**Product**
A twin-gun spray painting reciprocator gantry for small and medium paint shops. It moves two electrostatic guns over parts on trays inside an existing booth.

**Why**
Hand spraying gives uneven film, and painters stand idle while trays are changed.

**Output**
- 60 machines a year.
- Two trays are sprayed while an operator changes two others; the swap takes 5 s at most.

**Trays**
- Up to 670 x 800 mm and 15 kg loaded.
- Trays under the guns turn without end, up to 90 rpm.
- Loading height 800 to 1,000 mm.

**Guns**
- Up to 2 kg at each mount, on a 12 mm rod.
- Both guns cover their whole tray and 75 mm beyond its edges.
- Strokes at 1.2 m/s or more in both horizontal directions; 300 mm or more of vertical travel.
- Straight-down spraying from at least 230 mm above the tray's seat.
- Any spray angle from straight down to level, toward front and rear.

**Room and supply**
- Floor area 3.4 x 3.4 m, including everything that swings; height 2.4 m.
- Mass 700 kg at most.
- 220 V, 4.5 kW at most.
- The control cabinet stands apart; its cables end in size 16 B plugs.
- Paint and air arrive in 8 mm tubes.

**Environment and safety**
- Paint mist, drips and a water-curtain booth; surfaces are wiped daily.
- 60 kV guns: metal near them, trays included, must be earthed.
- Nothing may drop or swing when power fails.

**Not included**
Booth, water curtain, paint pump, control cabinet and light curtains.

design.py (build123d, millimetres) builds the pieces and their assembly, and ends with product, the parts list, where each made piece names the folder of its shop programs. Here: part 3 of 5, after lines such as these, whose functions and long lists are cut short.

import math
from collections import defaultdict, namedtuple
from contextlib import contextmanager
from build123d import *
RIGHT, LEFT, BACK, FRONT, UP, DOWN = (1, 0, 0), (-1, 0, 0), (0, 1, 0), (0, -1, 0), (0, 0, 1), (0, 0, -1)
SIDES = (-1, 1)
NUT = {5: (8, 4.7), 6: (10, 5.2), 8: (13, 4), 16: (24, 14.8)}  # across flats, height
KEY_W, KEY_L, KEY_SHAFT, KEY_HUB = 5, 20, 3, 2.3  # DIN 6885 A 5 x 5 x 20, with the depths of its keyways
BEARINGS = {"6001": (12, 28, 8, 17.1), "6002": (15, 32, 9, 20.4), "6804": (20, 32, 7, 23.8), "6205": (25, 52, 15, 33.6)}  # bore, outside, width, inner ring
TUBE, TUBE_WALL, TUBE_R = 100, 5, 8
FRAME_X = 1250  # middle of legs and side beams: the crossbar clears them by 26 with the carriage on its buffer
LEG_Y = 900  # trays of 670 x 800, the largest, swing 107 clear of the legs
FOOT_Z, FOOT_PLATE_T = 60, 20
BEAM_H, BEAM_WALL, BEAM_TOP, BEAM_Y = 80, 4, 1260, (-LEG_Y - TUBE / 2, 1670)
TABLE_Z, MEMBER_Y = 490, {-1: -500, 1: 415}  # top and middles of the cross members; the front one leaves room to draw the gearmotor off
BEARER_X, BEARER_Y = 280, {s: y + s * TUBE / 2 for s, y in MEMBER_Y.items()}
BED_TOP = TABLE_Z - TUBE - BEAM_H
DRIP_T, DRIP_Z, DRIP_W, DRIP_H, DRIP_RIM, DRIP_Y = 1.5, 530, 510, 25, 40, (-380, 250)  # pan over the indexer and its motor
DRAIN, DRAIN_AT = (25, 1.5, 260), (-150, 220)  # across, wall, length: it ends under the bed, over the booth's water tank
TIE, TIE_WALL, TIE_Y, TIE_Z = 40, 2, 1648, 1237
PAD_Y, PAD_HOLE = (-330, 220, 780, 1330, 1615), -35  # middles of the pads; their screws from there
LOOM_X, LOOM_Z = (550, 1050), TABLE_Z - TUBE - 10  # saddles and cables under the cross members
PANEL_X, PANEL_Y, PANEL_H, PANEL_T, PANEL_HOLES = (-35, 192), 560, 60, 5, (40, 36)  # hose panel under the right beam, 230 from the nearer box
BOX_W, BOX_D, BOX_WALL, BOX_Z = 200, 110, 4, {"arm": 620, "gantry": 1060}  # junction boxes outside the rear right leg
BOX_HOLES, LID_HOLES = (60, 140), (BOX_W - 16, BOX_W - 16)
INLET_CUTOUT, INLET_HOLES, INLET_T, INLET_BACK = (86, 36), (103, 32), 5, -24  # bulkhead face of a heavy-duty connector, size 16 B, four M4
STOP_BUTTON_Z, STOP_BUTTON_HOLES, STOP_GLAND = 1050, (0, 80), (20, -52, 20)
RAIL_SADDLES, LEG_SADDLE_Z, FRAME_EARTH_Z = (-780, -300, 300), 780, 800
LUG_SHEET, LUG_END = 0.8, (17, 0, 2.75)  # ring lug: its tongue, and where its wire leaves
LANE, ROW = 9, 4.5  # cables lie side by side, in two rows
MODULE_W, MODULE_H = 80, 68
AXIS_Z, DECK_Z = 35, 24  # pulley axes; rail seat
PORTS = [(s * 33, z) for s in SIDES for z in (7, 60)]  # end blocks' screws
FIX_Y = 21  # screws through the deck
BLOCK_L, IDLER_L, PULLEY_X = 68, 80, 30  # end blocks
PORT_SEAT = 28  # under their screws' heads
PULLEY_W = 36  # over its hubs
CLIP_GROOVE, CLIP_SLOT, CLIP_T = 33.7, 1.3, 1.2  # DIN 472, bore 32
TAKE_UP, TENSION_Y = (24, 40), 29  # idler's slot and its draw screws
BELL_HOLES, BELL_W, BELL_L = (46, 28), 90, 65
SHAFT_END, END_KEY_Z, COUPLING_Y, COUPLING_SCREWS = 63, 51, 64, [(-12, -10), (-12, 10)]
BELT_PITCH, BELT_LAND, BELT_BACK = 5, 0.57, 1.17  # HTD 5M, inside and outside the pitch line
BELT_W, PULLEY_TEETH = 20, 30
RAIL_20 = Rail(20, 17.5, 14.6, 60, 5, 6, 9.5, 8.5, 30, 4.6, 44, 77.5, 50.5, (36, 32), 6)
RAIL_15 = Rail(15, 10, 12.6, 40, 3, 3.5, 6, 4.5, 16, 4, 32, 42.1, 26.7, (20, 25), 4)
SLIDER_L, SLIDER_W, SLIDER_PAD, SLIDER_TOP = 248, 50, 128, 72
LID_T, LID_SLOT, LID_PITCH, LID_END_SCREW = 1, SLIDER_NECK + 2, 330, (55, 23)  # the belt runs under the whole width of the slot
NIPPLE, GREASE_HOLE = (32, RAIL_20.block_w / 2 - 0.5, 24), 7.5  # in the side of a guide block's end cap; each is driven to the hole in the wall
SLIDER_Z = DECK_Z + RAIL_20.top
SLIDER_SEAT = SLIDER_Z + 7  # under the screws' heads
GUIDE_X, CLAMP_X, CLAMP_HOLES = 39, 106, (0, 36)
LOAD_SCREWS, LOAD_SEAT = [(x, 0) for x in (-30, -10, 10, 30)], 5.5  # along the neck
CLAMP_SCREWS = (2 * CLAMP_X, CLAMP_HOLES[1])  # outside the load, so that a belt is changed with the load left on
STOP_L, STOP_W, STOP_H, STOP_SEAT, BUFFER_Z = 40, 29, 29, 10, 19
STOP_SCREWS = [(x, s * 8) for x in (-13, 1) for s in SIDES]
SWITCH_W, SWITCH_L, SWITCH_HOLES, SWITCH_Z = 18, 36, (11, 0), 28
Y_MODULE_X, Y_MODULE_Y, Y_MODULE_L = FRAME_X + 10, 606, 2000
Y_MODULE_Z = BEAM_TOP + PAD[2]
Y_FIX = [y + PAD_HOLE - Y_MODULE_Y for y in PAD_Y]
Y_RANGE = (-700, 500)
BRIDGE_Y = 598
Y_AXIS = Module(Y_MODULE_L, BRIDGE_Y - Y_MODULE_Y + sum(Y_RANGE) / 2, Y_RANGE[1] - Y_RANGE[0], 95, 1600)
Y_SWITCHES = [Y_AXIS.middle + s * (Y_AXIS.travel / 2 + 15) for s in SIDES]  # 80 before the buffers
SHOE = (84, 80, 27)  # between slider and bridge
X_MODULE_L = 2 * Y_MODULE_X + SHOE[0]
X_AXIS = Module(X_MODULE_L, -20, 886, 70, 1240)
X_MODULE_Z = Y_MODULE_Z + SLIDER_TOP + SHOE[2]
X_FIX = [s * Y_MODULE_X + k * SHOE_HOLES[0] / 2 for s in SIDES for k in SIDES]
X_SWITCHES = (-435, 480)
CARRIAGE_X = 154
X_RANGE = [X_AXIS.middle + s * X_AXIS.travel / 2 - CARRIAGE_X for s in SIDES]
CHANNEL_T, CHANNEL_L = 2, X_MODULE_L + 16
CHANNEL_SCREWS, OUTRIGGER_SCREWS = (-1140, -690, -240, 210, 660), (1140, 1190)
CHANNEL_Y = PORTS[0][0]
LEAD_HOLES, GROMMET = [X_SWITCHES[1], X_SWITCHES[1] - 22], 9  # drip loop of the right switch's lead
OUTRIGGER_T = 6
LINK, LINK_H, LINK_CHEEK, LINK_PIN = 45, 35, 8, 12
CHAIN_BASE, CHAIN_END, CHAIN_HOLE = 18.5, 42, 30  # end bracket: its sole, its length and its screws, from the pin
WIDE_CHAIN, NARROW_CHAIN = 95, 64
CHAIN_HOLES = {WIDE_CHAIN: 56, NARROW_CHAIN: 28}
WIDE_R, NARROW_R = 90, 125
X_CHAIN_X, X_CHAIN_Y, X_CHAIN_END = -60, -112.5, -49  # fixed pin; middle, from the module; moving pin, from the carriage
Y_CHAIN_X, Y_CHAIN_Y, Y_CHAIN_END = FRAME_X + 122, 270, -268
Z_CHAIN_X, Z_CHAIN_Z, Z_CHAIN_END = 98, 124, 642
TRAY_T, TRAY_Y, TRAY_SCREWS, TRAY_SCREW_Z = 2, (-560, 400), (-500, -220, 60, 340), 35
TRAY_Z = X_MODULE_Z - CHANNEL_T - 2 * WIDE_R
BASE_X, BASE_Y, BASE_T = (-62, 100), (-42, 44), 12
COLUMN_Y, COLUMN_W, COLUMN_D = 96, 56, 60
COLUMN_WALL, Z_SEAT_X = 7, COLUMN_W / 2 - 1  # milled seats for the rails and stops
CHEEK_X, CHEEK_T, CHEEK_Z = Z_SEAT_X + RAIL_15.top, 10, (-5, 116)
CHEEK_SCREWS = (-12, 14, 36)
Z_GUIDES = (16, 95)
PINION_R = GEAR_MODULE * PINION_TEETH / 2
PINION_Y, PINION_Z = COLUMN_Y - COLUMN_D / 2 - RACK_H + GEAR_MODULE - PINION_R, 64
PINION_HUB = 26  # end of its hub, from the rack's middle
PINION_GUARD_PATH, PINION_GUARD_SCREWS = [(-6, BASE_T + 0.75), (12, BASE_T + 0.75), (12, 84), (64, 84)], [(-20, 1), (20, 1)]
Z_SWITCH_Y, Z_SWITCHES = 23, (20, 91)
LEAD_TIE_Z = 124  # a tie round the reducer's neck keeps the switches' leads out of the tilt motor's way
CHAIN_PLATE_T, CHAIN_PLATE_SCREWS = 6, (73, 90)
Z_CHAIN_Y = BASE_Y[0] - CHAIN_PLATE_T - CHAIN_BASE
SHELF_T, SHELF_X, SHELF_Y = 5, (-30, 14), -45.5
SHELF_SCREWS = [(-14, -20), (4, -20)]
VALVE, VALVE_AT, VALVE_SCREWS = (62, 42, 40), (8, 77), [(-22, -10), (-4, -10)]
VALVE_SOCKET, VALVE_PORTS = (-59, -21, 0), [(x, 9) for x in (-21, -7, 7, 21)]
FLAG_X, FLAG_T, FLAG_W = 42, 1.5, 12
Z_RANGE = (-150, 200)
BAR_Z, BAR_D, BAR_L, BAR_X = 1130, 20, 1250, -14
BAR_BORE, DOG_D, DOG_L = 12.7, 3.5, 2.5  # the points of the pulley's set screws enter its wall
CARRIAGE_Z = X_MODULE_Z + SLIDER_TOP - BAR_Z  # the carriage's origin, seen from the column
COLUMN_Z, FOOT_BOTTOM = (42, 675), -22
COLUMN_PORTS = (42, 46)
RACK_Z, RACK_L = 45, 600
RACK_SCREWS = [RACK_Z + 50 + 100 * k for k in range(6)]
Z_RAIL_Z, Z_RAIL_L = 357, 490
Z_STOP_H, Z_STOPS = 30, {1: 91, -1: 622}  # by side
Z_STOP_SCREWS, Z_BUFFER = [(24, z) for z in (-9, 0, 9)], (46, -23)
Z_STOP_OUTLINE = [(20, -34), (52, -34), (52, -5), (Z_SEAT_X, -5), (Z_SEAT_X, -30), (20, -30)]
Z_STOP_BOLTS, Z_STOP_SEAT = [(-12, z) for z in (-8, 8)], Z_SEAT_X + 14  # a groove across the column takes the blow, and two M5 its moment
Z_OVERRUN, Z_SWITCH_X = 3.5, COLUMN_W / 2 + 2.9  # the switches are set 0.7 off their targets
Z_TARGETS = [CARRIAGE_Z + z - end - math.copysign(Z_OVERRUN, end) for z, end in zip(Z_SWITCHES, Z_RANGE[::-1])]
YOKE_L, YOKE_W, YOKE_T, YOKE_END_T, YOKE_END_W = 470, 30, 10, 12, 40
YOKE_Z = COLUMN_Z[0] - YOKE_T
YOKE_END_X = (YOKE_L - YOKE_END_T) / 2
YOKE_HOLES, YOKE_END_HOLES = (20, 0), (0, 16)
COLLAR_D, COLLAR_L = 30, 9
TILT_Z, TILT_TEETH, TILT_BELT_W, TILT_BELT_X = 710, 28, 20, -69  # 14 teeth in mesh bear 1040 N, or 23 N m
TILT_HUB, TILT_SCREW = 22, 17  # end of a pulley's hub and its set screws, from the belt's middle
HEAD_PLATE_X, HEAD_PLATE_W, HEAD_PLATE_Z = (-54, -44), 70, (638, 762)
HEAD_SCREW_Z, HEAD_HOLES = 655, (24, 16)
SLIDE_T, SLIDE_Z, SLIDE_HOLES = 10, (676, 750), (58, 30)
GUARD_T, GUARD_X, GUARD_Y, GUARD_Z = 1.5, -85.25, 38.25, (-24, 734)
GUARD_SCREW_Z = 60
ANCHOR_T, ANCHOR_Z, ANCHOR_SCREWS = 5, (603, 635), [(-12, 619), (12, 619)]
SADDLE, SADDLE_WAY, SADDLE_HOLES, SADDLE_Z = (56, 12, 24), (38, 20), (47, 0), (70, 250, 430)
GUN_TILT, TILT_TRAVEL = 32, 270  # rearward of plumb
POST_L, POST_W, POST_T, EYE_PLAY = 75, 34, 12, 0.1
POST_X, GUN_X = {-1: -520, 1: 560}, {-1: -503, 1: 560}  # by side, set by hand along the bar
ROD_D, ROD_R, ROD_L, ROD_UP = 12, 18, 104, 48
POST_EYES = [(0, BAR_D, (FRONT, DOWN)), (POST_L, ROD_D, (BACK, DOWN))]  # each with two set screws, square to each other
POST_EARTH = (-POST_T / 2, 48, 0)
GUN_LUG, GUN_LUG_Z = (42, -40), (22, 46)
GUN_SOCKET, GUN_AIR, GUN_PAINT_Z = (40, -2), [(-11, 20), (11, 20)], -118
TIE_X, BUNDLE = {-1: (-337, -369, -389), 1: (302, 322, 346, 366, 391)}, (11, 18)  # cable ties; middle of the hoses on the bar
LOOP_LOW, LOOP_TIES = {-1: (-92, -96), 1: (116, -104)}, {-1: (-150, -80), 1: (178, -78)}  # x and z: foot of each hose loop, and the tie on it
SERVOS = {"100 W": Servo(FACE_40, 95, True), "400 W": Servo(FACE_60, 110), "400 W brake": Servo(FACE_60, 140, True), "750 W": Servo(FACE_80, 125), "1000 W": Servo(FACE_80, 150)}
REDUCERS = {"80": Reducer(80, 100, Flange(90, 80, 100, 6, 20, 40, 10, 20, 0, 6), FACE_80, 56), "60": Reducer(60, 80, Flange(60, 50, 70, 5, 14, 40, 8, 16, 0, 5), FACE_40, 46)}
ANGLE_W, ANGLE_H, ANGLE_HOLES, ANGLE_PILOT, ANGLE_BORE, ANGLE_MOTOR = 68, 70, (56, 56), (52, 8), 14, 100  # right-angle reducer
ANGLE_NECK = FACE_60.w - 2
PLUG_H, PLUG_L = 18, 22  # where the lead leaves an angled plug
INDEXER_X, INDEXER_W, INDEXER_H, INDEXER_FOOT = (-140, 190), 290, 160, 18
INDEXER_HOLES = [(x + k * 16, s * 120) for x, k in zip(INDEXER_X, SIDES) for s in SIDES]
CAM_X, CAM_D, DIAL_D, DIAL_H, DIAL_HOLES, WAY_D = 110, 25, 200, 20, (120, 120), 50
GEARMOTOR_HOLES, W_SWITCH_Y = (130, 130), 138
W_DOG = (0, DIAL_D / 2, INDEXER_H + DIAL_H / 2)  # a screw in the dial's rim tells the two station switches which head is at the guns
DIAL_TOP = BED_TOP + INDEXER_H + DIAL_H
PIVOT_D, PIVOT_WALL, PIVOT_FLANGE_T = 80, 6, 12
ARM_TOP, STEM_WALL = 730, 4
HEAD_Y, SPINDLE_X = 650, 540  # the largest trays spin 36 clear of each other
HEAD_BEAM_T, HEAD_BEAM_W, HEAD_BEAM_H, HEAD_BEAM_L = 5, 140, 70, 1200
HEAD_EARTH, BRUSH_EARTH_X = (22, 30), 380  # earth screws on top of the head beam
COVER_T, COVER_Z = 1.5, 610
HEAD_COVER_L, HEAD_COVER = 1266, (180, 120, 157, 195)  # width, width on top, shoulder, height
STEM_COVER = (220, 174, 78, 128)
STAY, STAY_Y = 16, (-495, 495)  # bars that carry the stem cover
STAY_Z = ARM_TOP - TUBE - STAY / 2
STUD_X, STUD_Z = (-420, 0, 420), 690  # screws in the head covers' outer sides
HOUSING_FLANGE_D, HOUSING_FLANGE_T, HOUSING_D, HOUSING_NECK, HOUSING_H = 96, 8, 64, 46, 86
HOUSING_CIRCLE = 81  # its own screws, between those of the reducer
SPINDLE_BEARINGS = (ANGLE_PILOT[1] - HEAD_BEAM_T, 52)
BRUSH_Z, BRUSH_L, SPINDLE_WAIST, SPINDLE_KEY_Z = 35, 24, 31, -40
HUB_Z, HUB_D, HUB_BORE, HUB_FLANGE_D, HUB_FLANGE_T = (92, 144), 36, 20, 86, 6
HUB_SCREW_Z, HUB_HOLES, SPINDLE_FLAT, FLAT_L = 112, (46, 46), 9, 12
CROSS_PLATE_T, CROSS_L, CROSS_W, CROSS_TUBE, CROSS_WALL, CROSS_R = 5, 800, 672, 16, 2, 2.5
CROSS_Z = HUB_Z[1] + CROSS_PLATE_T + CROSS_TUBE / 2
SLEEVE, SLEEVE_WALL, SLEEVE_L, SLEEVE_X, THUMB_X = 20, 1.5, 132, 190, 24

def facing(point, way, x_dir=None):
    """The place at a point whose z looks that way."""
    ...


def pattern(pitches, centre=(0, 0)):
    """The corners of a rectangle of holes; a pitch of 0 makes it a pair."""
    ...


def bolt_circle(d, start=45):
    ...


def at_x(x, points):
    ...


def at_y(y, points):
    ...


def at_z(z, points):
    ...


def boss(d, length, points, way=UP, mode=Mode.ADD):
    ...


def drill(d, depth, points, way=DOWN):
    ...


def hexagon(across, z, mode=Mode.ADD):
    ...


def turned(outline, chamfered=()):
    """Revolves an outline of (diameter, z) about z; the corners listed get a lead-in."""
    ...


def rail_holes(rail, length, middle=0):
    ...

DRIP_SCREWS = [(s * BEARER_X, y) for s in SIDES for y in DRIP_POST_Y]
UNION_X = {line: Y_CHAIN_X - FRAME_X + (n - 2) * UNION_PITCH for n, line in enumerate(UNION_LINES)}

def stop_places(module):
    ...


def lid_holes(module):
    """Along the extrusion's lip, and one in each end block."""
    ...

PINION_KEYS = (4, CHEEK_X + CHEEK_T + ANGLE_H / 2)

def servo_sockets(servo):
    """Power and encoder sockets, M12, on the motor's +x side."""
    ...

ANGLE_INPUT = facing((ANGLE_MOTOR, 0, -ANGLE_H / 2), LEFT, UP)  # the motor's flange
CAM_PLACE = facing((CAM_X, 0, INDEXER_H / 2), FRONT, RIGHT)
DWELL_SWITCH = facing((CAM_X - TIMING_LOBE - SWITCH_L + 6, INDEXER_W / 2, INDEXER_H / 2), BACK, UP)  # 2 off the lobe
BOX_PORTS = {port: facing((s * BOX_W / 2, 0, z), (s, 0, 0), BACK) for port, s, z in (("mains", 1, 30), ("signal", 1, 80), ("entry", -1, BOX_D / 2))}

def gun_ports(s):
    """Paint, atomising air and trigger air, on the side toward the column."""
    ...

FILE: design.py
def make_elbow():
    """Push-in elbow: the thread toward -z, the tube leaves along +x."""
    with BuildPart() as elbow:
        turned([(0, -7), (10, -7), (10, 0), (13, 0), (13, 20), (0, 20)], (1, 4))
        hexagon(14, (0, 5))
        boss(12.5, 18, [(0, 0, 13)], RIGHT)
        boss(14, 3, [(18, 0, 13)], RIGHT)
        drill(8, 14, [(21, 0, 13)], LEFT)
        drill(5, 21, [(21, 0, 13)], LEFT)
        drill(6, 24, [(0, 0, -7)], UP)
    return elbow.part


def make_cable_tie():
    """Round the crossbar and the hoses on it."""
    with BuildPart() as tie:
        with BuildSketch(Plane.YZ):
            middle = (BUNDLE[0] / 2, BUNDLE[1] / 2)
            SlotCenterPoint(middle, BUNDLE, BAR_D + 2.4)
            with Locations(BUNDLE):
                Circle(12.2)
            with Locations((BUNDLE[0] + 7, BUNDLE[1] + 12)):
                Rectangle(5, 5, rotation=60)
            SlotCenterPoint(middle, BUNDLE, BAR_D, mode=Mode.SUBTRACT)
            with Locations(BUNDLE):
                Circle(11, mode=Mode.SUBTRACT)
        extrude(amount=1.8, both=True)
    return tie.part


def make_loop_tie():
    """Round the hoses in a hanging loop."""
    with BuildPart() as tie:
        with BuildSketch():
            RectangleRounded(LANE + 10.4, LANE + 10.4, 5.2)
            with Locations((0, LANE / 2 + 7)):
                Rectangle(5, 5)
            RectangleRounded(LANE + 8, LANE + 8, 4, mode=Mode.SUBTRACT)
        extrude(amount=1.8, both=True)
    return tie.part


def make_lead_tie():
    """Round the Z reducer's neck and the two switch leads on it."""
    d = SIGNAL[0]
    with BuildPart() as tie:
        with BuildSketch():
            with Locations((0, -ANGLE_NECK / 2 - 3)):
                Rectangle(5, 5)
            for strap, mode in ((1.2, Mode.ADD), (0, Mode.SUBTRACT)):
                Circle(ANGLE_NECK / 2 + strap, mode=mode)
                with Locations((ANGLE_NECK / 2, 0)):
                    RectangleRounded(2 * (d + strap), 2 * (d + strap), d / 2 + strap, mode=mode)
        extrude(amount=1.8, both=True)
    return tie.part


# ---------------------------------------------------------------- placing, in the order of assembly

PLACES, BODIES, STEPS = defaultdict(list), defaultdict(list), [[]]
JOINS, JOINTS, COUPLES, LOOPS, DRIVES, CABLES = [], [], [], [], [], []


def point(place, p=(0, 0, 0)):
    return (place * Pos(*p)).position


def heading(place, way):
    return point(place, way) - point(place)


def listed(vector):
    return [round(v, 4) + 0 for v in vector]


def put_unit(parts, way=UP, travel=120, **how):
    """One step of the order for (piece, place, body) parts; they come from `way`, as the first of them sees it."""
    names = []
    for piece, place, body in parts:
        PLACES[piece].append(place)
        names.append(f"{piece}-{len(PLACES[piece])}")
        BODIES[body].append(names[-1])
    STEPS[-1].append({"put": names, **(how or {"from": listed(heading(parts[0][1], way)), "travel": travel})})
    return names


def put(piece, place, body, way=UP, travel=120, **how):
    return put_unit([(piece, place, body)], way, travel, **how)[0]


@contextmanager
def group(name, way, travel=200, then=None):
    """What is put inside is built on the bench, and comes in as one."""
    STEPS.append([])
    yield
    steps = STEPS.pop()
    how = {"path": [listed(Vector(way) * travel), listed(then)]} if then else {"from": listed(way), "travel": travel}
    STEPS[-1] += [{"group": name, "steps": steps}, {"put": ["@" + name], **how}]


def screws(d, length, place, points, way, body, kind="Cap screw"):
    """Their heads bear at the points and look `way`. All but the earth screws go in with medium threadlocker."""
    return put_unit([(f"{kind} M{d}x{length}", place * facing(p, way), body) for p in points], UP, length + 8)


def join(how, first, *others):
    JOINS.extend([first, other, how] for other in others)
    return first


def hinge(name, on, place, axis=UP, moves=None, **more):
    JOINTS.append({"name": name, "type": "hinge", "on": on, "moves": moves or name, "at": listed(point(place)), "axis": listed(heading(place, axis)), **more})


def slide(name, on, moves, place, axis, travel):
    JOINTS.append({"name": name, "type": "slide", "on": on, "moves": moves, "at": listed(point(place)), "axis": list(axis), "range": list(travel)})


def couple(follows, drive, ratio, between, **how):
    COUPLES.append({"follows": follows, "drive": drive, "ratio": ratio, "between": between, **how})


def bearing(number, place, outer_body, inner_body, housing=None, shaft=None, travel=60):
    outer, inner = put_unit([(f"Bearing {number} outer ring", place, outer_body), (f"Bearing {number} inner ring", place, inner_body)], UP, travel)
    JOINS.extend([race, mate, "press"] for race, mate in ((outer, housing), (inner, shaft)) if mate)
    return outer


def key_in(shaft_place, d, z, body):
    return put("Key", shaft_place * facing((d / 2 - KEY_SHAFT, 0, z), RIGHT, UP), body, UP, 10)


def mount_servo(power, seat_place, turn, body, rotor_body, leads):
    """Screws a servo to its reducer and plugs it in; gives its two parts, and where and which way its leads leave."""
    face, place = SERVOS[power].face, seat_place * Rot(0, 0, turn)
    parts = put_unit([(f"Servo {power}", place, body), (f"Servo {power} rotor", seat_place, rotor_body)], DOWN, face.shaft_l + 20)
    screws(face.screw, face.screw_l, place, at_z(-face.flange, bolt_circle(face.circle)), DOWN, body)
    plugs = [place * facing(socket, RIGHT, leads) for socket in servo_sockets(SERVOS[power])]
    put_unit([(piece, plug, body) for piece, plug in zip(("Brake power plug" if SERVOS[power].brake else "Power plug", "Encoder plug"), plugs)], UP, 12)
    return parts, [(point(plug, (PLUG_L, 0, PLUG_H)), heading(plug, RIGHT)) for plug in plugs]


def mount_reducer(size, place, body, shaft_body, rotor_body):
    """Gives the output, the input and the motor's place."""
    reducer, name = REDUCERS[size], f"Reducer {size}"
    back = place * Pos(0, 0, -reducer.length)
    _, output, hub = put_unit([(name, place, body), (name + " output", place, shaft_body), (name + " input", back, rotor_body)], DOWN, 60)
    screws(reducer.out.screw, reducer.out.screw_l, place, at_z(-reducer.out.flange, bolt_circle(reducer.out.circle)), DOWN, body)
    put(name + " adapter", back, body, DOWN, 40)
    screws(4, 16, back, at_z(reducer.motor.adapter - 8, bolt_circle(reducer.adapter_circle, 0)), DOWN, body)
    return output, hub, back


def put_angle_reducer(name, place, body, shaft_body, rotor_body):
    return put_unit([(name, place, body), (name + " output", place, shaft_body), (name + " input", place * ANGLE_INPUT, rotor_body)], DOWN)[1:]

def mount_saddle(place, body):
    put("Saddle", place, body, UP, 30)
    screws(4, 30, place, at_z(SADDLE[2], pattern(SADDLE_HOLES)), UP, body)


def mount_switch(place, body, kind="Limit switch"):
    put(kind, place, body, UP, 25)
    screws(3, 20, place, at_z(SWITCH_W - 3, pattern(SWITCH_HOLES)), UP, body)


def mount_lug(place, body):
    """On a spot that is masked from the paint or anodising."""
    put("Earth lug", place, body, UP, 20)
    screws(5, 6, place, [(0, 0, LUG_SHEET)], UP, body, "Button screw")


def head_lugs(head):
    """The head's own earth lug, then those of its two brushes."""
    return [head * facing((*HEAD_EARTH, ARM_TOP), UP, BACK), *[head * facing((s * BRUSH_EARTH_X, 0, ARM_TOP), UP, (s, 0, 0)) for s in SIDES]]


def mount_flag(place, body):
    put("Switch flag", place, body, FRONT, 30)
    screws(4, 8, place, [(0, -FLAG_T, 0)], FRONT, body, "Button screw")


FLOOR = Location()
Y_MODULES = {s: Pos(s * Y_MODULE_X, Y_MODULE_Y, Y_MODULE_Z) * Rot(0, 0, 90) for s in SIDES}
X_MODULE = Pos(0, BRIDGE_Y, X_MODULE_Z)
CARRIAGE = X_MODULE * Pos(CARRIAGE_X, 0, SLIDER_TOP)
COLUMN = CARRIAGE * Pos(0, COLUMN_Y, -CARRIAGE_Z)
CROSSBAR = COLUMN * Rot(GUN_TILT, 0, 0)
GUNS = {s: CROSSBAR * Pos(GUN_X[s], POST_L - GUN_LUG[1], 0) for s in SIDES}
VALVE_PLACE = CARRIAGE * Pos(VALVE_AT[0], SHELF_Y - SHELF_T / 2, VALVE_AT[1])
LEAD_TIE = CARRIAGE * Pos(CHEEK_X + CHEEK_T + ANGLE_H / 2, PINION_Y, LEAD_TIE_Z)
INDEXER = Pos(0, 0, BED_TOP)
GEARMOTOR = INDEXER * CAM_PLACE * Pos(0, 0, INDEXER_W / 2)
HEADS = {"rear": Pos(0, HEAD_Y, 0), "front": Rot(0, 0, 180) * Pos(0, HEAD_Y, 0)}
PANEL = Pos(FRAME_X, PANEL_Y, BEAM_TOP - BEAM_H - PANEL_T)
UNIONS = {line: PANEL * Pos(x, 0, PANEL_T) for line, x in UNION_X.items()}
BOXES = {name: facing((FRAME_X + TUBE / 2, LEG_Y, z), RIGHT, BACK) for name, z in BOX_Z.items()}
ENTRY_WAYS = defaultdict(list)  # by box: diameter and place of each lead in its cable entry
POST_LUG = CROSSBAR * Pos(POST_X[1], 0, 0) * facing(POST_EARTH, LEFT, FRONT)
FRAME_LUG = facing((FRAME_X, LEG_Y - TUBE / 2, FRAME_EARTH_Z), FRONT, DOWN)
STATION = facing((FRAME_X, -LEG_Y - TUBE / 2, STOP_BUTTON_Z), FRONT, RIGHT)
PLUGS = {}  # by axis: where its motor's power and encoder leads leave


def build_frame():
    """MIG-welded in a jig, then painted."""
    body, rails, beams = "frame", [], []
    with group("frame", UP):
        members = put_unit([("Cross member", Pos(0, MEMBER_Y[s], TABLE_Z - TUBE / 2), body) for s in SIDES])
        bearers = [join("weld", put("Bearer", Pos(s * BEARER_X, 0, BED_TOP + BEAM_H / 2), body, DOWN), *members) for s in SIDES]
        join("weld", put("Bed plate", INDEXER, body, DOWN), *bearers)
        for x, y in DRIP_SCREWS:
            join("weld", bearers[x > 0], put("Tray post", Pos(x, y, BED_TOP + BEAM_H), body))
        for s, rail, legs, beam in ((-1, "Side rail", ("Leg", "Leg"), "Side beam"), (1, "Loom rail", ("Button leg", "Panel leg"), "Tray beam")):
            x = s * FRAME_X
            rails.append(join("weld", put(rail, Pos(x, 0, TABLE_Z - TUBE / 2), body, (s, 0, 0)), *members))
            legs = [join("weld", put(leg, Pos(x, k * LEG_Y, FOOT_Z + FOOT_PLATE_T), body, (0, k, 0)), rails[-1]) for k, leg in zip(SIDES, legs)]
            for k, leg in zip(SIDES, legs):
                join("weld", put("Foot plate", Pos(x, k * LEG_Y, FOOT_Z), body, DOWN), leg)
            beams.append(join("weld", put(beam, Pos(x, 0, BEAM_TOP - BEAM_H / 2), body), *legs))
            for y in PAD_Y:
                join("weld", put("Pad", Pos(s * Y_MODULE_X, y, BEAM_TOP), body), beams[-1])
            for k, y in zip(SIDES, BEAM_Y):
                join("weld", put("Beam cap", facing((x, y, BEAM_TOP - BEAM_H / 2), (0, k, 0), RIGHT), body), beams[-1])
                join("weld", put("Beam cap", facing((s * BEARER_X, BEARER_Y[k], BED_TOP + BEAM_H / 2), (0, k, 0), RIGHT), body), bearers[s > 0])
        join("weld", put("Tie beam", Pos(0, TIE_Y, TIE_Z), body, DOWN), *beams)  # stainless to mild steel: 309L wire; masked for painting
        for x, y in pattern((2 * FRAME_X, 2 * LEG_Y)):
            put("Nut M16", Pos(x, y, FOOT_Z - NUT[16][1]), body, DOWN)
            put("Levelling foot", Pos(x, y, 0), body, DOWN)
    for name, box in BOXES.items():
        put("Junction box", box, body)
        screws(5, 10, box, at_z(BOX_WALL, pattern(BOX_HOLES)), UP, body, "Button screw")
        for piece, port in zip(("Inlet connector", "Signal connector", name.capitalize() + " cable entry"), BOX_PORTS.values()):
            put(piece, box * port, body)
            screws(4, 12, box * port, at_z(INLET_T, pattern(INLET_HOLES)), UP, body, "Button screw")
        put("Box lid", box * Pos(0, 0, BOX_D), body)
        screws(4, 12, box, at_z(BOX_D + BOX_WALL, pattern(LID_HOLES)), UP, body, "Button screw")
    put("Connector panel", PANEL, body, DOWN)
    screws(5, 12, PANEL, at_z(0, pattern(PANEL_HOLES)), DOWN, body, "Button screw")
    put_unit([("Bulkhead union", union, body) for union in UNIONS.values()], UP, 40)
    put_unit([("Union nut", union * Pos(0, 0, -PANEL_T - 4), body) for union in UNIONS.values()], DOWN, 40)
    mount_lug(FRAME_LUG, body)
    put_unit([("Stop station", STATION, body), ("Stop button", STATION, body)])
    screws(4, 10, STATION, at_z(4, pattern(STOP_BUTTON_HOLES)), UP, body, "Button screw")
    tray = Pos(FRAME_X + TUBE / 2, 0, TRAY_Z)
    put("Chain tray", tray, body, RIGHT)
    screws(4, 8, tray, [(TRAY_T, y, TRAY_SCREW_Z) for y in TRAY_SCREWS], RIGHT, body, "Button screw")
    for x in LOOM_X:
        for s in SIDES:
            mount_saddle(facing((x, MEMBER_Y[s], TABLE_Z - TUBE), DOWN, BACK), body)
    for y in RAIL_SADDLES:
        mount_saddle(facing((FRAME_X + TUBE / 2, y, TABLE_Z - TUBE / 2), RIGHT, UP), body)
    mount_saddle(STATION * Pos(0, LEG_SADDLE_Z - STOP_BUTTON_Z, 0), body)


def build_indexer():
    cam_place = INDEXER * CAM_PLACE
    with group("indexer", UP, 400):
        _, dial, cam = put_unit([("Indexer", INDEXER, "frame"), ("Indexer dial", INDEXER, "arm"), ("Indexer cam", cam_place, "W cam")])
        motor = put_unit([("Gearmotor", GEARMOTOR, "frame"), ("Gearmotor output", GEARMOTOR, "W cam")])
        screws(8, 20, GEARMOTOR, at_z(10, pattern(GEARMOTOR_HOLES)), UP, "frame")
        screws(8, 12, INDEXER, [W_DOG], BACK, "arm")
        for s in SIDES:
            mount_switch(INDEXER * facing((0, s * W_SWITCH_Y, INDEXER_H), UP, (-s, 0, 0)), "frame", "Index switch")
        mount_switch(INDEXER * DWELL_SWITCH, "frame", "Index switch")
    screws(12, 30, INDEXER, at_z(INDEXER_FOOT, INDEXER_HOLES), UP, "frame")
    hinge("W", "frame", Pos(0, 0, DIAL_TOP), moves="arm", range=[0, 180])
    hinge("W cam", "frame", cam_place)
    couple("W cam", "W", 2, [cam, dial], unit=True)  # one turn of the cam an index; it really dwells at both ends and speeds up between
    DRIVES.append({"joint": "W", "by": motor, "rated": 190, "peak": 380, "speed": 95, "brake": True})


def build_drip_tray():
    body, at = "frame", Pos(0, 0, DRIP_Z)
    with group("drip tray", UP):  # TIG-welded tight
        pan = put("Drip tray", at, body)
        for s, y in ((-1, DRIP_Y[0] - DRIP_T), (1, DRIP_Y[1])):
            join("weld", put("Drip tray end", at * Pos(0, y, 0), body, (0, s, 0)), pan)
        join("weld", put("Drip collar", at * Pos(0, 0, DRIP_T), body), pan)
        join("weld", put("Drain pipe", at * facing((*DRAIN_AT, 0), DOWN), body), pan)
    screws(5, 10, at, at_z(DRIP_H, DRIP_SCREWS), UP, body, "Button screw")


def build_arm():
    body = "arm"
    with group("arm", UP, 300):  # MIG-welded
        stem = put("Stem", Pos(0, 0, ARM_TOP - TUBE / 2), body)
        doubler = join("weld", put("Pivot doubler", Pos(0, 0, ARM_TOP - TUBE), body, DOWN), stem)
        pivot = join("weld", put("Pivot column", Pos(0, 0, DIAL_TOP + PIVOT_FLANGE_T), body, DOWN), doubler)
        join("weld", put("Pivot flange", Pos(0, 0, DIAL_TOP), body, DOWN), pivot)
        for y in STAY_Y:
            join("weld", put("Cover stay", Pos(0, y, STAY_Z), body, DOWN), stem)
        for head in HEADS.values():
            beam = join("weld", put("Head beam", head * Pos(0, 0, ARM_TOP), body, BACK), stem)
            for s in SIDES:
                join("weld", put("Head rib", head * Pos(s * (TUBE - HEAD_BEAM_T) / 2, 0, ARM_TOP - HEAD_BEAM_T), body, DOWN), beam)
            for x in STUD_X:
                join("weld", put("Cover stud", head * facing((x, HEAD_BEAM_W / 2, STUD_Z), BACK, RIGHT), body), beam)
        join("snap", put("Stem grommet", Pos(0, 0, ARM_TOP - TUBE), body, DOWN, 180), stem)  # after painting
    screws(12, 25, FLOOR, at_z(DIAL_TOP + PIVOT_FLANGE_T, pattern(DIAL_HOLES)), UP, body)
    for end, head in HEADS.items():
        spindles = {f"T{n + 1 + 2 * (end == 'front')}": head * facing((s * SPINDLE_X, 0, ARM_TOP), UP, (-s, 0, 0)) for n, s in enumerate(SIDES)}
        for s, (axis, place) in zip(SIDES, spindles.items()):
            build_spindle(axis, place, s)
        for lug in head_lugs(head):
            mount_lug(lug, body)
        cover = head * Pos(0, 0, COVER_Z)
        with group(f"{end} head cover", UP, 280):  # TIG-welded, and brushed
            shell = put("Head cover", cover, body)
            for s, x in ((-1, -HEAD_COVER_L / 2 - COVER_T), (1, HEAD_COVER_L / 2)):
                join("weld", put("Cover end", cover * Pos(x, 0, 0), body, (s, 0, 0)), shell)
        screws(5, 10, head, [(x, HEAD_COVER[0] / 2, STUD_Z) for x in STUD_X], BACK, body, "Button screw")
        for axis, place in spindles.items():
            build_holder(axis + " holder", place)
    put("Stem cover", Pos(0, 0, COVER_Z), body, UP, 200)
    for s in SIDES:
        screws(5, 10, FLOOR, [(s * STEM_COVER[0] / 2, y, STAY_Z) for y in STAY_Y], (s, 0, 0), body, "Button screw")


def build_spindle(axis, place, side):
    body, rotor = axis + " holder", axis + " rotor"
    under = place * Pos(0, 0, -HEAD_BEAM_T)
    with group(axis + " drive", DOWN, 110):
        output, hub = put_angle_reducer("Tray reducer", under, "arm", body, rotor)
        motor, PLUGS[axis] = mount_servo("400 W", under * ANGLE_INPUT, 180, "arm", rotor, (0, -side, 0))
    screws(6, 16, place, at_z(0, pattern(ANGLE_HOLES)), UP, "arm")
    with group(axis + " spindle", UP):  # its key enters the reducer in plain view
        spindle = put("Spindle", place, body)
        low, high = SPINDLE_BEARINGS
        for at in (facing((0, 0, low + BEARINGS["6205"][2]), DOWN), Pos(0, 0, high)):
            bearing("6205", place * at, "arm", body, shaft=spindle, travel=100)
        key_in(place, ANGLE_BORE, SPINDLE_KEY_Z, body)
    with group(axis + " housing", UP):  # slides over the outer rings onto the reducer's pilot
        housing = put("Spindle housing", place, "arm")
        join("press", put("Shaft seal", place * facing((0, 0, HOUSING_H - 0.5), DOWN), "arm", DOWN), housing)
    screws(5, 16, place, at_z(HOUSING_FLANGE_T, bolt_circle(HOUSING_CIRCLE, 0)), UP, "arm")
    put("Earthing brush", place * facing((SPINDLE_WAIST / 2, 0, BRUSH_Z), RIGHT), "arm", UP, 30)
    hinge(axis, "arm", place, moves=body)
    hinge(rotor, "arm", under * ANGLE_INPUT)
    couple(rotor, axis, 30, [hub, output], unit=True)
    DRIVES.append({"joint": axis, "by": motor, "rated": 34, "peak": 40, "speed": 600})


def build_holder(body, place):
    put("Hub", place, body)
    screws(8, 10, place, [(SPINDLE_FLAT + 10, 0, HUB_SCREW_Z)], RIGHT, body, "Set screw")
    arms = [place * Pos(0, 0, CROSS_Z) * Rot(0, 0, turn) for turn in (0, 90, 180, 270)]
    with group(body + " cross", UP):  # TIG-welded
        disc = put("Cross plate", place * Pos(0, 0, HUB_Z[1]), body)
        bar = join("weld", put("Cross bar", arms[1], body), disc)
        for arm in arms[::2]:
            join("weld", put("Cross arm", arm, body), disc, bar)
    screws(6, 12, place, at_z(HUB_Z[1] + CROSS_PLATE_T, pattern(HUB_HOLES)), UP, body, "Hex bolt")
    for n, arm in enumerate(arms):
        at = arm * Pos(SLEEVE_X, 0, (CROSS_TUBE - SLEEVE) / 2 + SLEEVE_WALL)  # its screw draws it down on the tube
        with group(f"{body} end {n + 1}", heading(arm, RIGHT), (CROSS_W, CROSS_L)[n % 2] / 2 - SLEEVE_X + 20):
            sleeve = put("Sleeve", at, body)
            join("weld", sleeve, put("Tray tab", at * Pos(SLEEVE_L - 2, 0, SLEEVE / 2), body), put("Weld nut", at * facing((THUMB_X, 0, -SLEEVE / 2), DOWN), body))
        put("Thumb screw", arm * facing((SLEEVE_X + THUMB_X, 0, -CROSS_TUBE / 2 - 10), DOWN, RIGHT), body, UP, 15)


def module_bed(axis, at, body, module, fixings):
    put(axis + " module body", at, body)
    screws(6, 35, at, [(x, s * FIX_Y, DECK_Z) for x in fixings for s in SIDES], UP, body, "Button screw")
    put(axis + " rail", at * Pos(module.middle, 0, DECK_Z), body)
    screws(5, 16, at, [(x, 0, DECK_Z + RAIL_20.h - RAIL_20.sink) for x in rail_holes(RAIL_20, module.rail_l, module.middle)], UP, body)


def shaft_place(at, length, side):
    """A module's drive shaft, pointing to that side."""
    return at * facing((length / 2 + PULLEY_X, 0, AXIS_Z), (0, side, 0), (-side, 0, 0))


def module_drive_end(name, at, body, length, shaft_piece, side, turning):
    end, axis = at * Pos(length / 2, 0, 0), shaft_place(at, length, side)
    with group(name + " drive end", heading(axis, UP), 160):
        housing = put("Drive block", end, body)
        pulley = put("Drive pulley", axis, turning, BACK)
        with group(name + " drive shaft", heading(axis, UP)):
            shaft = put(shaft_piece, axis, turning)
            key_in(axis, BEARINGS["6002"][0], 0, turning)
        for s in SIDES:
            outward = axis * facing((0, 0, s * PULLEY_W / 2), (0, 0, s))
            bearing("6002", outward, body, turning, shaft=shaft)
            join("snap", put("Circlip", outward * Pos(0, 0, BEARINGS["6002"][2] + 0.05), body, UP, 60), housing)
        for s in SIDES if shaft_piece == "Through shaft" else (1,):
            key_in(axis, BEARINGS["6002"][0], s * END_KEY_Z, turning)
    screws(5, 40, end, at_x(PORT_SEAT, PORTS), RIGHT, body)
    return shaft, pulley


def module_belt(name, axis, at, body, moving, module, slider_x, pulley):
    """Guide blocks, end stops, idler, belt, slider and lid."""
    slider, idler, length = at * Pos(slider_x, 0, 0), name + " idler", module.length
    for s in SIDES[::-1]:
        guide = slider * Pos(s * GUIDE_X, 0, DECK_Z)
        with group(f"{name} guide {s:+}", heading(at, LEFT), length):
            put(axis + " guide block", guide, moving)
            put("Grease nipple", guide * facing(NIPPLE, BACK, RIGHT), moving, UP, 10)
    for s, stop in zip(SIDES, stop_places(module)):
        with group(f"{name} stop {s:+}", UP):
            put("End stop", at * stop, body)
            put("Module buffer", at * stop * facing((STOP_L / 2, 0, BUFFER_Z), RIGHT), body, UP, 20)
        screws(5, 20, at * stop, at_z(STOP_SEAT, STOP_SCREWS), UP, body)
    end = at * Rot(0, 0, 180) * Pos(length / 2, 0, 0)
    axle = end * facing((PULLEY_X, 0, AXIS_Z), FRONT, RIGHT)
    put("Idler block", end, body, RIGHT)
    screws(5, 40, end, at_x(PORT_SEAT, PORTS), RIGHT, body)
    with group(idler, UP):
        wheel = put("Idler pulley", axle, idler)
        for s in SIDES:
            outward = axle * facing((0, 0, s * (BELT_W + 5) / 2), (0, 0, s))
            bearing("6001", outward * Pos(0, 0, -BEARINGS["6001"][2]), idler, body, wheel)
            put("Idler spacer", outward, body)
    put("Idler axle", axle, body)
    screws(5, 55, end, [(IDLER_L, s * TENSION_Y, AXIS_Z) for s in SIDES], RIGHT, body)
    put_unit([("Belt clamp", slider * Pos(s * CLAMP_X, 0, 0), moving) for s in SIDES])
    belt = put(axis + " belt", at * facing((0, 0, AXIS_Z), BACK, RIGHT), body, in_place="threaded")
    carrier = put("Slider", slider, moving)
    screws(5, 12, slider, [p for s in SIDES for p in at_z(SLIDER_SEAT, pattern(RAIL_20.holes, (s * GUIDE_X, 0)))], UP, moving)
    screws(5, 16, slider, at_z(SLIDER_SEAT, pattern(CLAMP_SCREWS)), UP, moving)
    for s in SIDES:
        put(axis + " module lid", at * facing((0, 0, MODULE_H + LID_T / 2), (0, 0, s), RIGHT), body, (0, 0, s))
        screws(3, 6, at, [(x, s * y, MODULE_H + LID_T) for x, y in lid_holes(module)], UP, body, "Button screw")
    hinge(idler, body, axle)
    couple(idler, axis + " shaft", 1, [wheel, pulley], belt=belt)
    return carrier, belt


def module_motor(axis, power, shaft_at, body, shaft, leads):
    bell = shaft_at * Pos(0, 0, MODULE_W / 2)
    put("Bell housing", bell, body)
    screws(5, 40, bell, at_z(30, pattern(BELL_HOLES)), UP, body)
    coupling = put("Coupling", shaft_at * Pos(0, 0, COUPLING_Y), axis + " shaft")
    output, hub, back = mount_reducer("80", bell * facing((0, 0, BELL_L), DOWN, RIGHT), body, axis + " shaft", axis + " rotor")
    join("clamp", coupling, shaft, output)
    motor, PLUGS[axis] = mount_servo(power, back, 180, body, axis + " rotor", leads)
    hinge(axis + " rotor", body, back, DOWN if axis == "X" else UP)
    couple(axis + " rotor", axis + " shaft", 5, [hub, output], unit=True)
    return motor


def build_y_axis():
    left, right = Y_MODULES[-1], Y_MODULES[1]
    slide("Y", "frame", "bridge", right * Pos(BRIDGE_Y - Y_MODULE_Y, 0, SLIDER_Z), BACK, Y_RANGE)
    hinge("Y shaft", "frame", shaft_place(right, Y_MODULE_L, 1))
    for at in (left, right):
        module_bed("Y", at, "frame", Y_AXIS, Y_FIX)
    left_shaft, left_pulley = module_drive_end("left Y", left, "frame", Y_MODULE_L, "Pulley shaft", -1, "Y shaft")
    across = shaft_place(left, Y_MODULE_L, -1)
    left_coupling = put("Coupling", across * Pos(0, 0, COUPLING_Y), "Y shaft")
    cross = put("Cross shaft", across * Pos(0, 0, Y_MODULE_X), "Y shaft")
    right_coupling = put("Coupling", shaft_place(right, Y_MODULE_L, 1) * Pos(0, 0, COUPLING_Y) * Rot(0, 0, 180), "Y shaft", DOWN)
    right_shaft, right_pulley = module_drive_end("right Y", right, "frame", Y_MODULE_L, "Through shaft", -1, "Y shaft")
    join("clamp", left_coupling, left_shaft, cross)  # the cross shaft has no key, so that the bridge can be squared
    join("clamp", right_coupling, right_shaft, cross)
    for name, at, pulley in (("left Y", left, left_pulley), ("right Y", right, right_pulley)):
        slider, belt = module_belt(name, "Y", at, "frame", "bridge", Y_AXIS, BRIDGE_Y - Y_MODULE_Y, pulley)
    couple("Y shaft", "Y", 360 / (PULLEY_TEETH * BELT_PITCH), [right_pulley, slider], belt=belt)
    motor = module_motor("Y", "1000 W", shaft_place(right, Y_MODULE_L, -1), "frame", right_shaft, FRONT)
    DRIVES.append({"joint": "Y", "by": motor, "rated": 630, "peak": 1400, "speed": 1500})
    for x in Y_SWITCHES:
        mount_switch(right * facing((x, MODULE_W / 2, SWITCH_Z), BACK, LEFT), "frame")


def build_bridge():
    body = "bridge"
    for s in SIDES:
        shoe = X_MODULE * Pos(s * Y_MODULE_X, 0, -SHOE[2])
        put("Bridge shoe", shoe, body)
        screws(6, 16, shoe, [(y, x, LOAD_SEAT) for x, y in LOAD_SCREWS], UP, body)
    mount_flag(shoe * Pos(-SHOE[0] / 2, 0, BASE_T / 2) * Rot(0, 0, -90), body)
    module_bed("X", X_MODULE, body, X_AXIS, X_FIX)
    slide("X", body, "carriage", CARRIAGE, RIGHT, X_RANGE)
    hinge("X shaft", body, shaft_place(X_MODULE, X_MODULE_L, 1))
    shaft, pulley = module_drive_end("X", X_MODULE, body, X_MODULE_L, "Pulley shaft", 1, "X shaft")
    slider, belt = module_belt("X", "X", X_MODULE, body, "carriage", X_AXIS, CARRIAGE_X, pulley)
    couple("X shaft", "X", 360 / (PULLEY_TEETH * BELT_PITCH), [pulley, slider], belt=belt)
    motor = module_motor("X", "750 W", shaft_place(X_MODULE, X_MODULE_L, 1), body, shaft, BACK)
    DRIVES.append({"joint": "X", "by": motor, "rated": 475, "peak": 850, "speed": 1500})
    for x in X_SWITCHES:
        mount_switch(X_MODULE * facing((x, -MODULE_W / 2, SWITCH_Z), FRONT, RIGHT), body)
    put("Chain channel", X_MODULE, body, FRONT)
    screws(5, 12, X_MODULE, [(x, CHANNEL_Y, -CHANNEL_T) for x in CHANNEL_SCREWS], DOWN, body, "Button screw")
    put_unit([("Grommet", X_MODULE * Pos(x, -(MODULE_W + SWITCH_W) / 2, 0), body) for x in LEAD_HOLES], DOWN, 10)
    put("Outrigger", X_MODULE * Pos(0, 0, -CHANNEL_T), body, FRONT, 200)
    screws(5, 16, X_MODULE, [(x, CHANNEL_Y, -CHANNEL_T - OUTRIGGER_T) for x in OUTRIGGER_SCREWS], DOWN, body)


def build_carriage():
    """It is built round the column on the bench: the cheeks take their distance from the guide blocks, and the base is screwed to them last."""
    body, at = "carriage", CARRIAGE
    axis = at * facing((0, PINION_Y, PINION_Z), RIGHT, UP)
    reducer = at * facing((CHEEK_X + CHEEK_T, PINION_Y, PINION_Z), LEFT, UP)
    guide_holes = [p for z in Z_GUIDES for p in pattern(RAIL_15.holes[::-1], (COLUMN_Y, z))]
    with group(body, UP, 400):
        build_column()
        with group("right cheek", RIGHT):
            put("Right cheek", at, body)
            output, hub = put_angle_reducer("Z reducer", reducer, body, "Z pinion", "Z rotor")
            screws(6, 20, at, at_x(CHEEK_X, pattern(ANGLE_HOLES, (PINION_Y, PINION_Z))), LEFT, body)
            with group("pinion shaft", LEFT):
                shaft = put("Pinion shaft", axis, "Z pinion")
                for z in PINION_KEYS:
                    key_in(axis, ANGLE_BORE, z, "Z pinion")
                pinion = put("Pinion", axis, "Z pinion", DOWN)
                screws(5, 6, axis, [(0, ANGLE_BORE / 2 + 6, PINION_HUB - 6)], BACK, "Z pinion", "Set screw")
        screws(3, 10, at, at_x(CHEEK_X + CHEEK_T - 3.5, guide_holes), RIGHT, body)  # the pinion's backlash is set in their clearance
        bearing("6001", axis * facing((0, 0, -CHEEK_X), DOWN), body, "Z pinion", shaft=shaft)
        put("Left cheek", at, body, LEFT)
        screws(3, 10, at, at_x(3.5 - CHEEK_X - CHEEK_T, guide_holes), LEFT, body)
        put("Carriage base", at, body, DOWN)
        screws(5, 16, at, [(s * (CHEEK_X + CHEEK_T / 2), y, 6) for s in SIDES for y in CHEEK_SCREWS], DOWN, body)
    screws(6, 16, at, at_z(LOAD_SEAT, LOAD_SCREWS), UP, body)
    put("Pinion guard", at, body)
    screws(4, 8, at, at_z(BASE_T + GUARD_T, PINION_GUARD_SCREWS), UP, body, "Button screw")
    motor, PLUGS["Z"] = mount_servo("400 W brake", reducer * ANGLE_INPUT, 0, body, "Z rotor", FRONT)
    mount_flag(at * Pos(FLAG_X, BASE_Y[0], BASE_T / 2), body)
    put("Chain plate", at, body, FRONT)
    screws(4, 12, at, [(x, BASE_Y[0] - CHAIN_PLATE_T, BASE_T / 2) for x in CHAIN_PLATE_SCREWS], FRONT, body, "Button screw")
    put("Chain shelf", at, body, FRONT)
    screws(5, 12, at, at_z(BASE_T + SHELF_T, SHELF_SCREWS), UP, body)
    put("Valve block", VALVE_PLACE, body, FRONT)
    screws(4, 45, VALVE_PLACE, at_y(2 - VALVE[1], VALVE_SCREWS), FRONT, body)
    put("Valve plug", VALVE_PLACE * facing(VALVE_SOCKET, LEFT), body, UP, 12)
    slide("Z", body, "column", at * Pos(0, COLUMN_Y, PINION_Z), UP, Z_RANGE)
    hinge("Z pinion", body, axis)
    hinge("Z rotor", body, reducer * ANGLE_INPUT)
    couple("Z pinion", "Z", math.degrees(1 / PINION_R), [pinion, "Rack-1"])
    couple("Z rotor", "Z pinion", 15, [hub, output], unit=True)
    DRIVES.append({"joint": "Z", "by": motor, "rated": 1140, "peak": 2400, "speed": 300, "brake": True})


def build_column():
    body, at, side = "column", COLUMN, COLUMN_W / 2
    foot = put("Foot block", at, body)
    for s in SIDES:
        outward = at * facing((s * (side - BEARINGS["6804"][2]), 0, 0), (s, 0, 0))
        join("snap", put("Circlip", outward * Pos(0, 0, -CLIP_T), body, UP, 30), foot)
        bearing("6804", outward, body, "crossbar", foot)
    put("Yoke bar", at * Pos(0, 0, YOKE_Z), body)
    screws(5, 20, at, at_z(COLUMN_Z[0], pattern(YOKE_HOLES)), UP, body)
    put("Column", at, body)
    screws(5, 40, at, at_z(COLUMN_Z[0] - 28, pattern(COLUMN_PORTS)), DOWN, body)
    put("Rack", at * Pos(0, -COLUMN_D / 2, RACK_Z), body, FRONT)
    screws(4, 16, at, [(0, -COLUMN_D / 2 - 9, z) for z in RACK_SCREWS], FRONT, body)
    for s in SIDES:
        rail = at * facing((s * Z_SEAT_X, 0, 0), (s, 0, 0), UP)
        put("Z rail", rail * Pos(Z_RAIL_Z, 0, 0), body)
        screws(3, 12, rail, [(z, 0, RAIL_15.h - RAIL_15.sink) for z in rail_holes(RAIL_15, Z_RAIL_L, Z_RAIL_Z)], UP, body)
        for z in Z_GUIDES:
            put("Z guide block", rail * Pos(CARRIAGE_Z + z, 0, 0), "carriage", RIGHT, 400)
        stop = at * Pos(0, 0, Z_STOPS[s]) * Rot(0, 90 - 90 * s, 0)
        put("Z stop", stop, body, FRONT)
        screws(5, 20, stop, at_x(Z_STOP_SEAT, Z_STOP_BOLTS), RIGHT, body)
        screws(3, 10, stop, at_y(Z_STOP_OUTLINE[0][1], Z_STOP_SCREWS), FRONT, body)
        put("Buffer", stop * Pos(*Z_BUFFER, Z_STOP_H / 2), body, UP, 20)
    screws(4, 8, at, [(side, Z_SWITCH_Y, z) for z in Z_TARGETS], RIGHT, body, "Button screw")  # the Z switches see their heads
    put("Crossbar", at * facing((BAR_X, 0, 0), RIGHT, DOWN), "crossbar", DOWN, 700)


def dress_column():
    body, at, side = "column", COLUMN, COLUMN_W / 2
    for z in Z_SWITCHES:
        put("Barrel switch", CARRIAGE * facing((Z_SWITCH_X, COLUMN_Y + Z_SWITCH_Y, z), RIGHT), "carriage", UP, 40)
        put("Switch nut", CARRIAGE * facing((CHEEK_X + CHEEK_T, COLUMN_Y + Z_SWITCH_Y, z), RIGHT), "carriage", UP, 30)
    join("tie", put("Lead tie", LEAD_TIE, "carriage", in_place="tied"), "Z reducer-1")
    put("Chain anchor", at, body, RIGHT)
    screws(5, 12, at, at_x(side + ANCHOR_T, ANCHOR_SCREWS), RIGHT, body, "Button screw")
    for z in SADDLE_Z:
        mount_saddle(at * facing((0, COLUMN_D / 2, z), BACK, RIGHT), body)

def put_tilt_pulley(piece, z, body, screw, tops, travel):
    place = COLUMN * facing((TILT_BELT_X, 0, z), RIGHT, DOWN if z == 0 else UP)
    pulley = put(piece, place, body, DOWN, travel)
    for way, top in zip((RIGHT, BACK), tops):
        put(screw, place * facing(Vector(way) * top + Vector(0, 0, TILT_SCREW), way), body, UP, 14)
    return pulley


def build_tilt():
    body, at = "column", COLUMN
    face = at * facing((HEAD_PLATE_X[1] + SLIDE_T, 0, TILT_Z), LEFT, UP)
    shaft = REDUCERS["60"].out.shaft / 2
    with group("tilt drive", UP):
        put("Motor slide", at, body)
        output, hub, back = mount_reducer("60", face, body, "R pulley", "R rotor")
        motor, PLUGS["R"] = mount_servo("100 W", back, 180, body, "R rotor", FRONT)
        top = put_tilt_pulley("Motor pulley", TILT_Z, "R pulley", "Set screw M5x6", (shaft + KEY_W - KEY_SHAFT + 6, shaft + 6), 50)
        put("Head plate", at, body, LEFT)
        screws(5, 16, at, at_x(HEAD_PLATE_X[0], pattern(SLIDE_HOLES, (0, TILT_Z))), LEFT, body)
        draw = (HEAD_PLATE_X[1] + SLIDE_T / 2, 0, HEAD_PLATE_Z[1])  # the nut draws the slide up
        put("Nut M5", at * Pos(*draw), body)
        screws(5, 30, at * Pos(0, 0, 10), [draw], UP, body, "Hex bolt")
    screws(6, 20, at, at_x(HEAD_PLATE_X[0] + 13, pattern(HEAD_HOLES, (0, HEAD_SCREW_Z))), LEFT, body)
    for s in SIDES:
        collar = at * facing((s * COLUMN_W / 2, 0, 0), (s, 0, 0), DOWN)
        put("Collar", collar, "crossbar", UP, 630)
        screws(4, 5, collar, [(COLLAR_D / 2, 0, (COLLAR_L + 1) / 2)], RIGHT, "crossbar", "Set screw")
    bottom = put_tilt_pulley("Crossbar pulley", 0, "crossbar", "Dog screw", [BAR_D / 2 - DOG_L + 8] * 2, 620)
    # Endless: with the slide lowered it is hooked over the motor's pulley, and slid onto the crossbar's from the side that has no flange
    belt = put("Tilt belt", at * facing((TILT_BELT_X, 0, TILT_Z / 2), RIGHT, UP), body, in_place="wound")
    wall = GUARD_X + GUARD_T / 2
    put_unit([("Long guard post", at * facing((wall, 0, GUARD_SCREW_Z), RIGHT), body), ("Short guard post", at * facing((wall, 0, HEAD_SCREW_Z), RIGHT), body)], DOWN)
    put("Belt guard", at, body, path=[[-80, 0, 0], [0, 0, 100]])
    screws(5, 65, at, [(wall - GUARD_T, 0, GUARD_SCREW_Z)], LEFT, body)
    screws(5, 40, at, [(wall - GUARD_T, 0, HEAD_SCREW_Z)], LEFT, body)
    for s in SIDES:
        end = at * Rot(0, 0, 90 - 90 * s) * Pos(YOKE_END_X, 0, 0)
        with group(f"yoke end {s:+}", (s, 0, 0), 440):
            bearing("6804", end * facing((YOKE_END_T / 2 - BEARINGS["6804"][2], 0, 0), RIGHT), body, "crossbar", put("Yoke end", end, body))
        screws(5, 12, end, at_z(COLUMN_Z[0] - 5, pattern(YOKE_END_HOLES)), UP, body)
    hinge("R", body, at, RIGHT, "crossbar", range=[s * TILT_TRAVEL / 2 - GUN_TILT for s in SIDES])
    hinge("R pulley", body, face, DOWN)
    hinge("R rotor", body, back, DOWN)
    couple("R pulley", "R", 1, [top, bottom], belt=belt)
    couple("R rotor", "R pulley", 50, [hub, output], unit=True)
    DRIVES.append({"joint": "R", "by": motor, "rated": 14, "peak": 20, "speed": 180, "brake": True})


def gun_elbows(s):
    return [GUNS[s] * facing(port, (-s, 0, 0), UP) for port in gun_ports(s)]


def loop_tie_place(s):
    """On the column: z along the hoses toward the gun, y upward."""
    (low_x, low_z), (x, z) = LOOP_LOW[s], LOOP_TIES[s]
    return COLUMN * facing((x, (COLUMN_D + SADDLE_WAY[1]) / 2, z), (x - low_x, 0, 2 * (z - low_z)), (0, s, 0))


def build_gun(s, hand):
    body, gun = "crossbar", GUNS[s]
    post = CROSSBAR * Pos(POST_X[s], 0, 0)
    lug = gun * Pos(s * GUN_LUG[0], GUN_LUG[1], 0) * Rot(0, 0, 90 - 90 * s)
    put("Gun post", post, body, (s, 0, 0), 140)
    put("Gun rod", lug, body, RIGHT)
    for y, d, ways in POST_EYES:
        for way in ways:
            screws(6, 8, post, [Vector(0, y, 0) + Vector(way) * (d / 2 + 8)], way, body, "Set screw")
    with group(hand + " gun", heading(gun, UP), 30, then=heading(gun, BACK) * 200):
        put_unit([(hand + " gun barrel", gun, body), (hand + " gun back", gun, body)])
        for piece, place in zip((hand + " paint elbow", "Air elbow", "Air elbow"), gun_elbows(s)):
            put(piece, place, body, UP, 30)
        put("Gun plug", gun * Pos(s * GUN_SOCKET[0], GUN_SOCKET[1], GUN_LUG_Z[1]), body)
    screws(6, 8, lug, [(ROD_D / 2 + 8, 0, sum(GUN_LUG_Z) / 2)], RIGHT, body, "Set screw")
    join("press", put("Bar plug", CROSSBAR * facing((BAR_X + s * BAR_L / 2, 0, 0), (s, 0, 0)), body, UP, 20), "Crossbar-1")
    for x in TIE_X[s]:
        join("tie", put("Cable tie", CROSSBAR * Pos(x, 0, 0), body, in_place="tied"), "Crossbar-1")
    put("Loop tie", loop_tie_place(s), "column", in_place="tied")


# A cable chain lies in its place: x from the fixed pin toward the bend, z toward the run that moves.
# reach: x of the moving pin; sense: how that changes with the axis.
Chain = namedtuple("Chain", "kind width r links place reach sense fixed moving sole")
CHAINS = {
    "Y": Chain("Wide", WIDE_CHAIN, WIDE_R, 22, facing((Y_CHAIN_X, Y_CHAIN_Y, TRAY_Z + CHAIN_BASE), UP, FRONT), Y_CHAIN_Y - BRIDGE_Y - Y_CHAIN_END, -1, "frame", "bridge", -1),
    "X": Chain("Wide", WIDE_CHAIN, WIDE_R, 32, X_MODULE * facing((X_CHAIN_X, X_CHAIN_Y, CHAIN_BASE), UP, LEFT), X_CHAIN_X - CARRIAGE_X - X_CHAIN_END, -1, "bridge", "carriage", -1),
    # In whole links of a stock chain
    "Z": Chain("Narrow", NARROW_CHAIN, NARROW_R, 18, CARRIAGE * facing((Z_CHAIN_X, Z_CHAIN_Y, Z_CHAIN_Z), BACK, UP), Z_CHAIN_END - CARRIAGE_Z - Z_CHAIN_Z, 1, "carriage", "column", 1),
}


def chain_shape(chain, travel=0):
    """Its pins (x, z) and its links' angles, with the axis moved so far."""
    reach, arc = chain.reach + chain.sense * travel, math.pi * chain.r
    bend = (chain.links * LINK - arc + reach) / 2

    def along(s):
        turn = min(max(s - bend, 0), arc) / chain.r
        return min(s, bend) + chain.r * math.sin(turn) - max(s - bend - arc, 0), chain.r * (1 - math.cos(turn))

    for _ in range(5):  # links are chords of the bend
        s, pins = 0, [(0, 0)]
        for _ in range(chain.links):
            for _ in range(5):
                s += LINK - math.dist(along(s), pins[-1])
            pins.append(along(s))
        bend += (reach - pins[-1][0]) / 2
    return pins, [math.degrees(math.atan2(abs(b[1] - a[1]), b[0] - a[0])) for a, b in zip(pins, pins[1:])]


def chain_kinks(chain, travel=0):
    angles = chain_shape(chain, travel)[1]
    return [b - a for a, b in zip([0, *angles], angles)]


def link_places(chain):
    return [chain.place * Pos(x, 0, z) * Rot(0, -angle, 0) for (x, z), angle in zip(*chain_shape(chain))]


def build_chain(axis):
    chain = CHAINS[axis]
    far = chain.place * Pos(chain.reach, 0, 2 * chain.r) * Rot(0, 180, 0)
    for piece, place, body, way, sole in (("fixed end", chain.place, chain.fixed, -1, chain.sole), ("moving end", far, chain.moving, 1, 1)):
        holes = pattern((0, CHAIN_HOLES[chain.width]), (way * CHAIN_HOLE, 0))
        put(f"{chain.kind} chain {piece}", place, body, (0, 0, -sole), 50)
        screws(5, 14 if sole < 0 else 10, place, at_z(sole * (CHAIN_BASE - 4), holes), (0, 0, -sole), body, "Button screw")
        if sole < 0:
            put_unit([("Lock nut", place * facing(p, DOWN), body) for p in at_z(-CHAIN_BASE - CHANNEL_T, holes)], UP, 12)
    body = chain.fixed
    for n, (place, kink) in enumerate(zip(link_places(chain), chain_kinks(chain))):
        link = f"{axis} link {n + 1}"
        put(chain.kind + " chain link", place, link, in_place="opened")
        hinge(link, body, place, FRONT, range=[round(end - kink, 1) for end in (-0.5, 30)], limp=True)
        body = link
    LOOPS.append({"between": [body, chain.moving], "at": listed(point(far)), "axis": listed(heading(far, FRONT))})


def build_machine():
    build_frame()
    build_indexer()
    build_drip_tray()
    build_arm()
    build_y_axis()
    build_bridge()
    build_carriage()
    dress_column()
    build_tilt()
    build_gun(-1, "Left")
    build_gun(1, "Right")
    mount_lug(POST_LUG, "crossbar")
    for axis in CHAINS:
        build_chain(axis)


# ---------------------------------------------------------------- cables and hoses

POWER, ENCODER, SIGNAL, VALVE_LEAD = (7, "black rubber"), (6, "dark grey plastic"), (3.5, "grey plastic"), (5, "white rubber")
HOSE, GUN_LEAD = (8, "#ece6dc plastic"), (7, "black rubber")  # hoses are 8 x 6, PTFE for paint and PU for air; drawn solid
EARTH = (3.5, "#8fb02a plastic")  # 2.5 mm2
CROSSING_Y, CROSSING_Z = BRIDGE_Y + X_CHAIN_Y, X_MODULE_Z + CHAIN_BASE  # middle of the bundle in the channel


class Lead:
    """A cable or hose, laid from its source to its load."""

    def __init__(self, kind):
        self.r, self.through = 3.1 * kind[0], []
        CABLES.append({"d": kind[0], "finish": kind[1], "through": self.through})

    def to(self, body, p, way, place=FLOOR):
        p = point(place, p)
        if not self.through or math.dist(p, self.through[-1][1]) > 1:
            self.through.append([body, listed(p), listed(heading(place, way).normalized())])
        return self

    def run(self, body, corners, place=FLOOR):
        """Straight from corner to corner, bent round each."""
        corners = [Vector(c) for c in corners]
        ways = [(b - a).normalized() for a, b in zip(corners, corners[1:])]
        self.to(body, corners[0], ways[0], place)
        for corner, a, b in zip(corners[1:], ways, ways[1:]):
            back = self.r * math.tan(math.radians(max(a.get_angle(b), 40)) / 2)
            self.to(body, corner - a * back, a, place).to(body, corner + b * back, b, place)
        return self.to(body, corners[-1], ways[-1], place)

    def chain(self, axis, across, up):
        # The ties that relieve it at both end brackets are left off
        for n, place in enumerate(link_places(CHAINS[axis])):
            self.to(f"{axis} link {n + 1}", (LINK / 2, across, up), RIGHT, place)
        return self

    def plug(self, body, outlet):
        return self.to(body, outlet[0], -outlet[1])
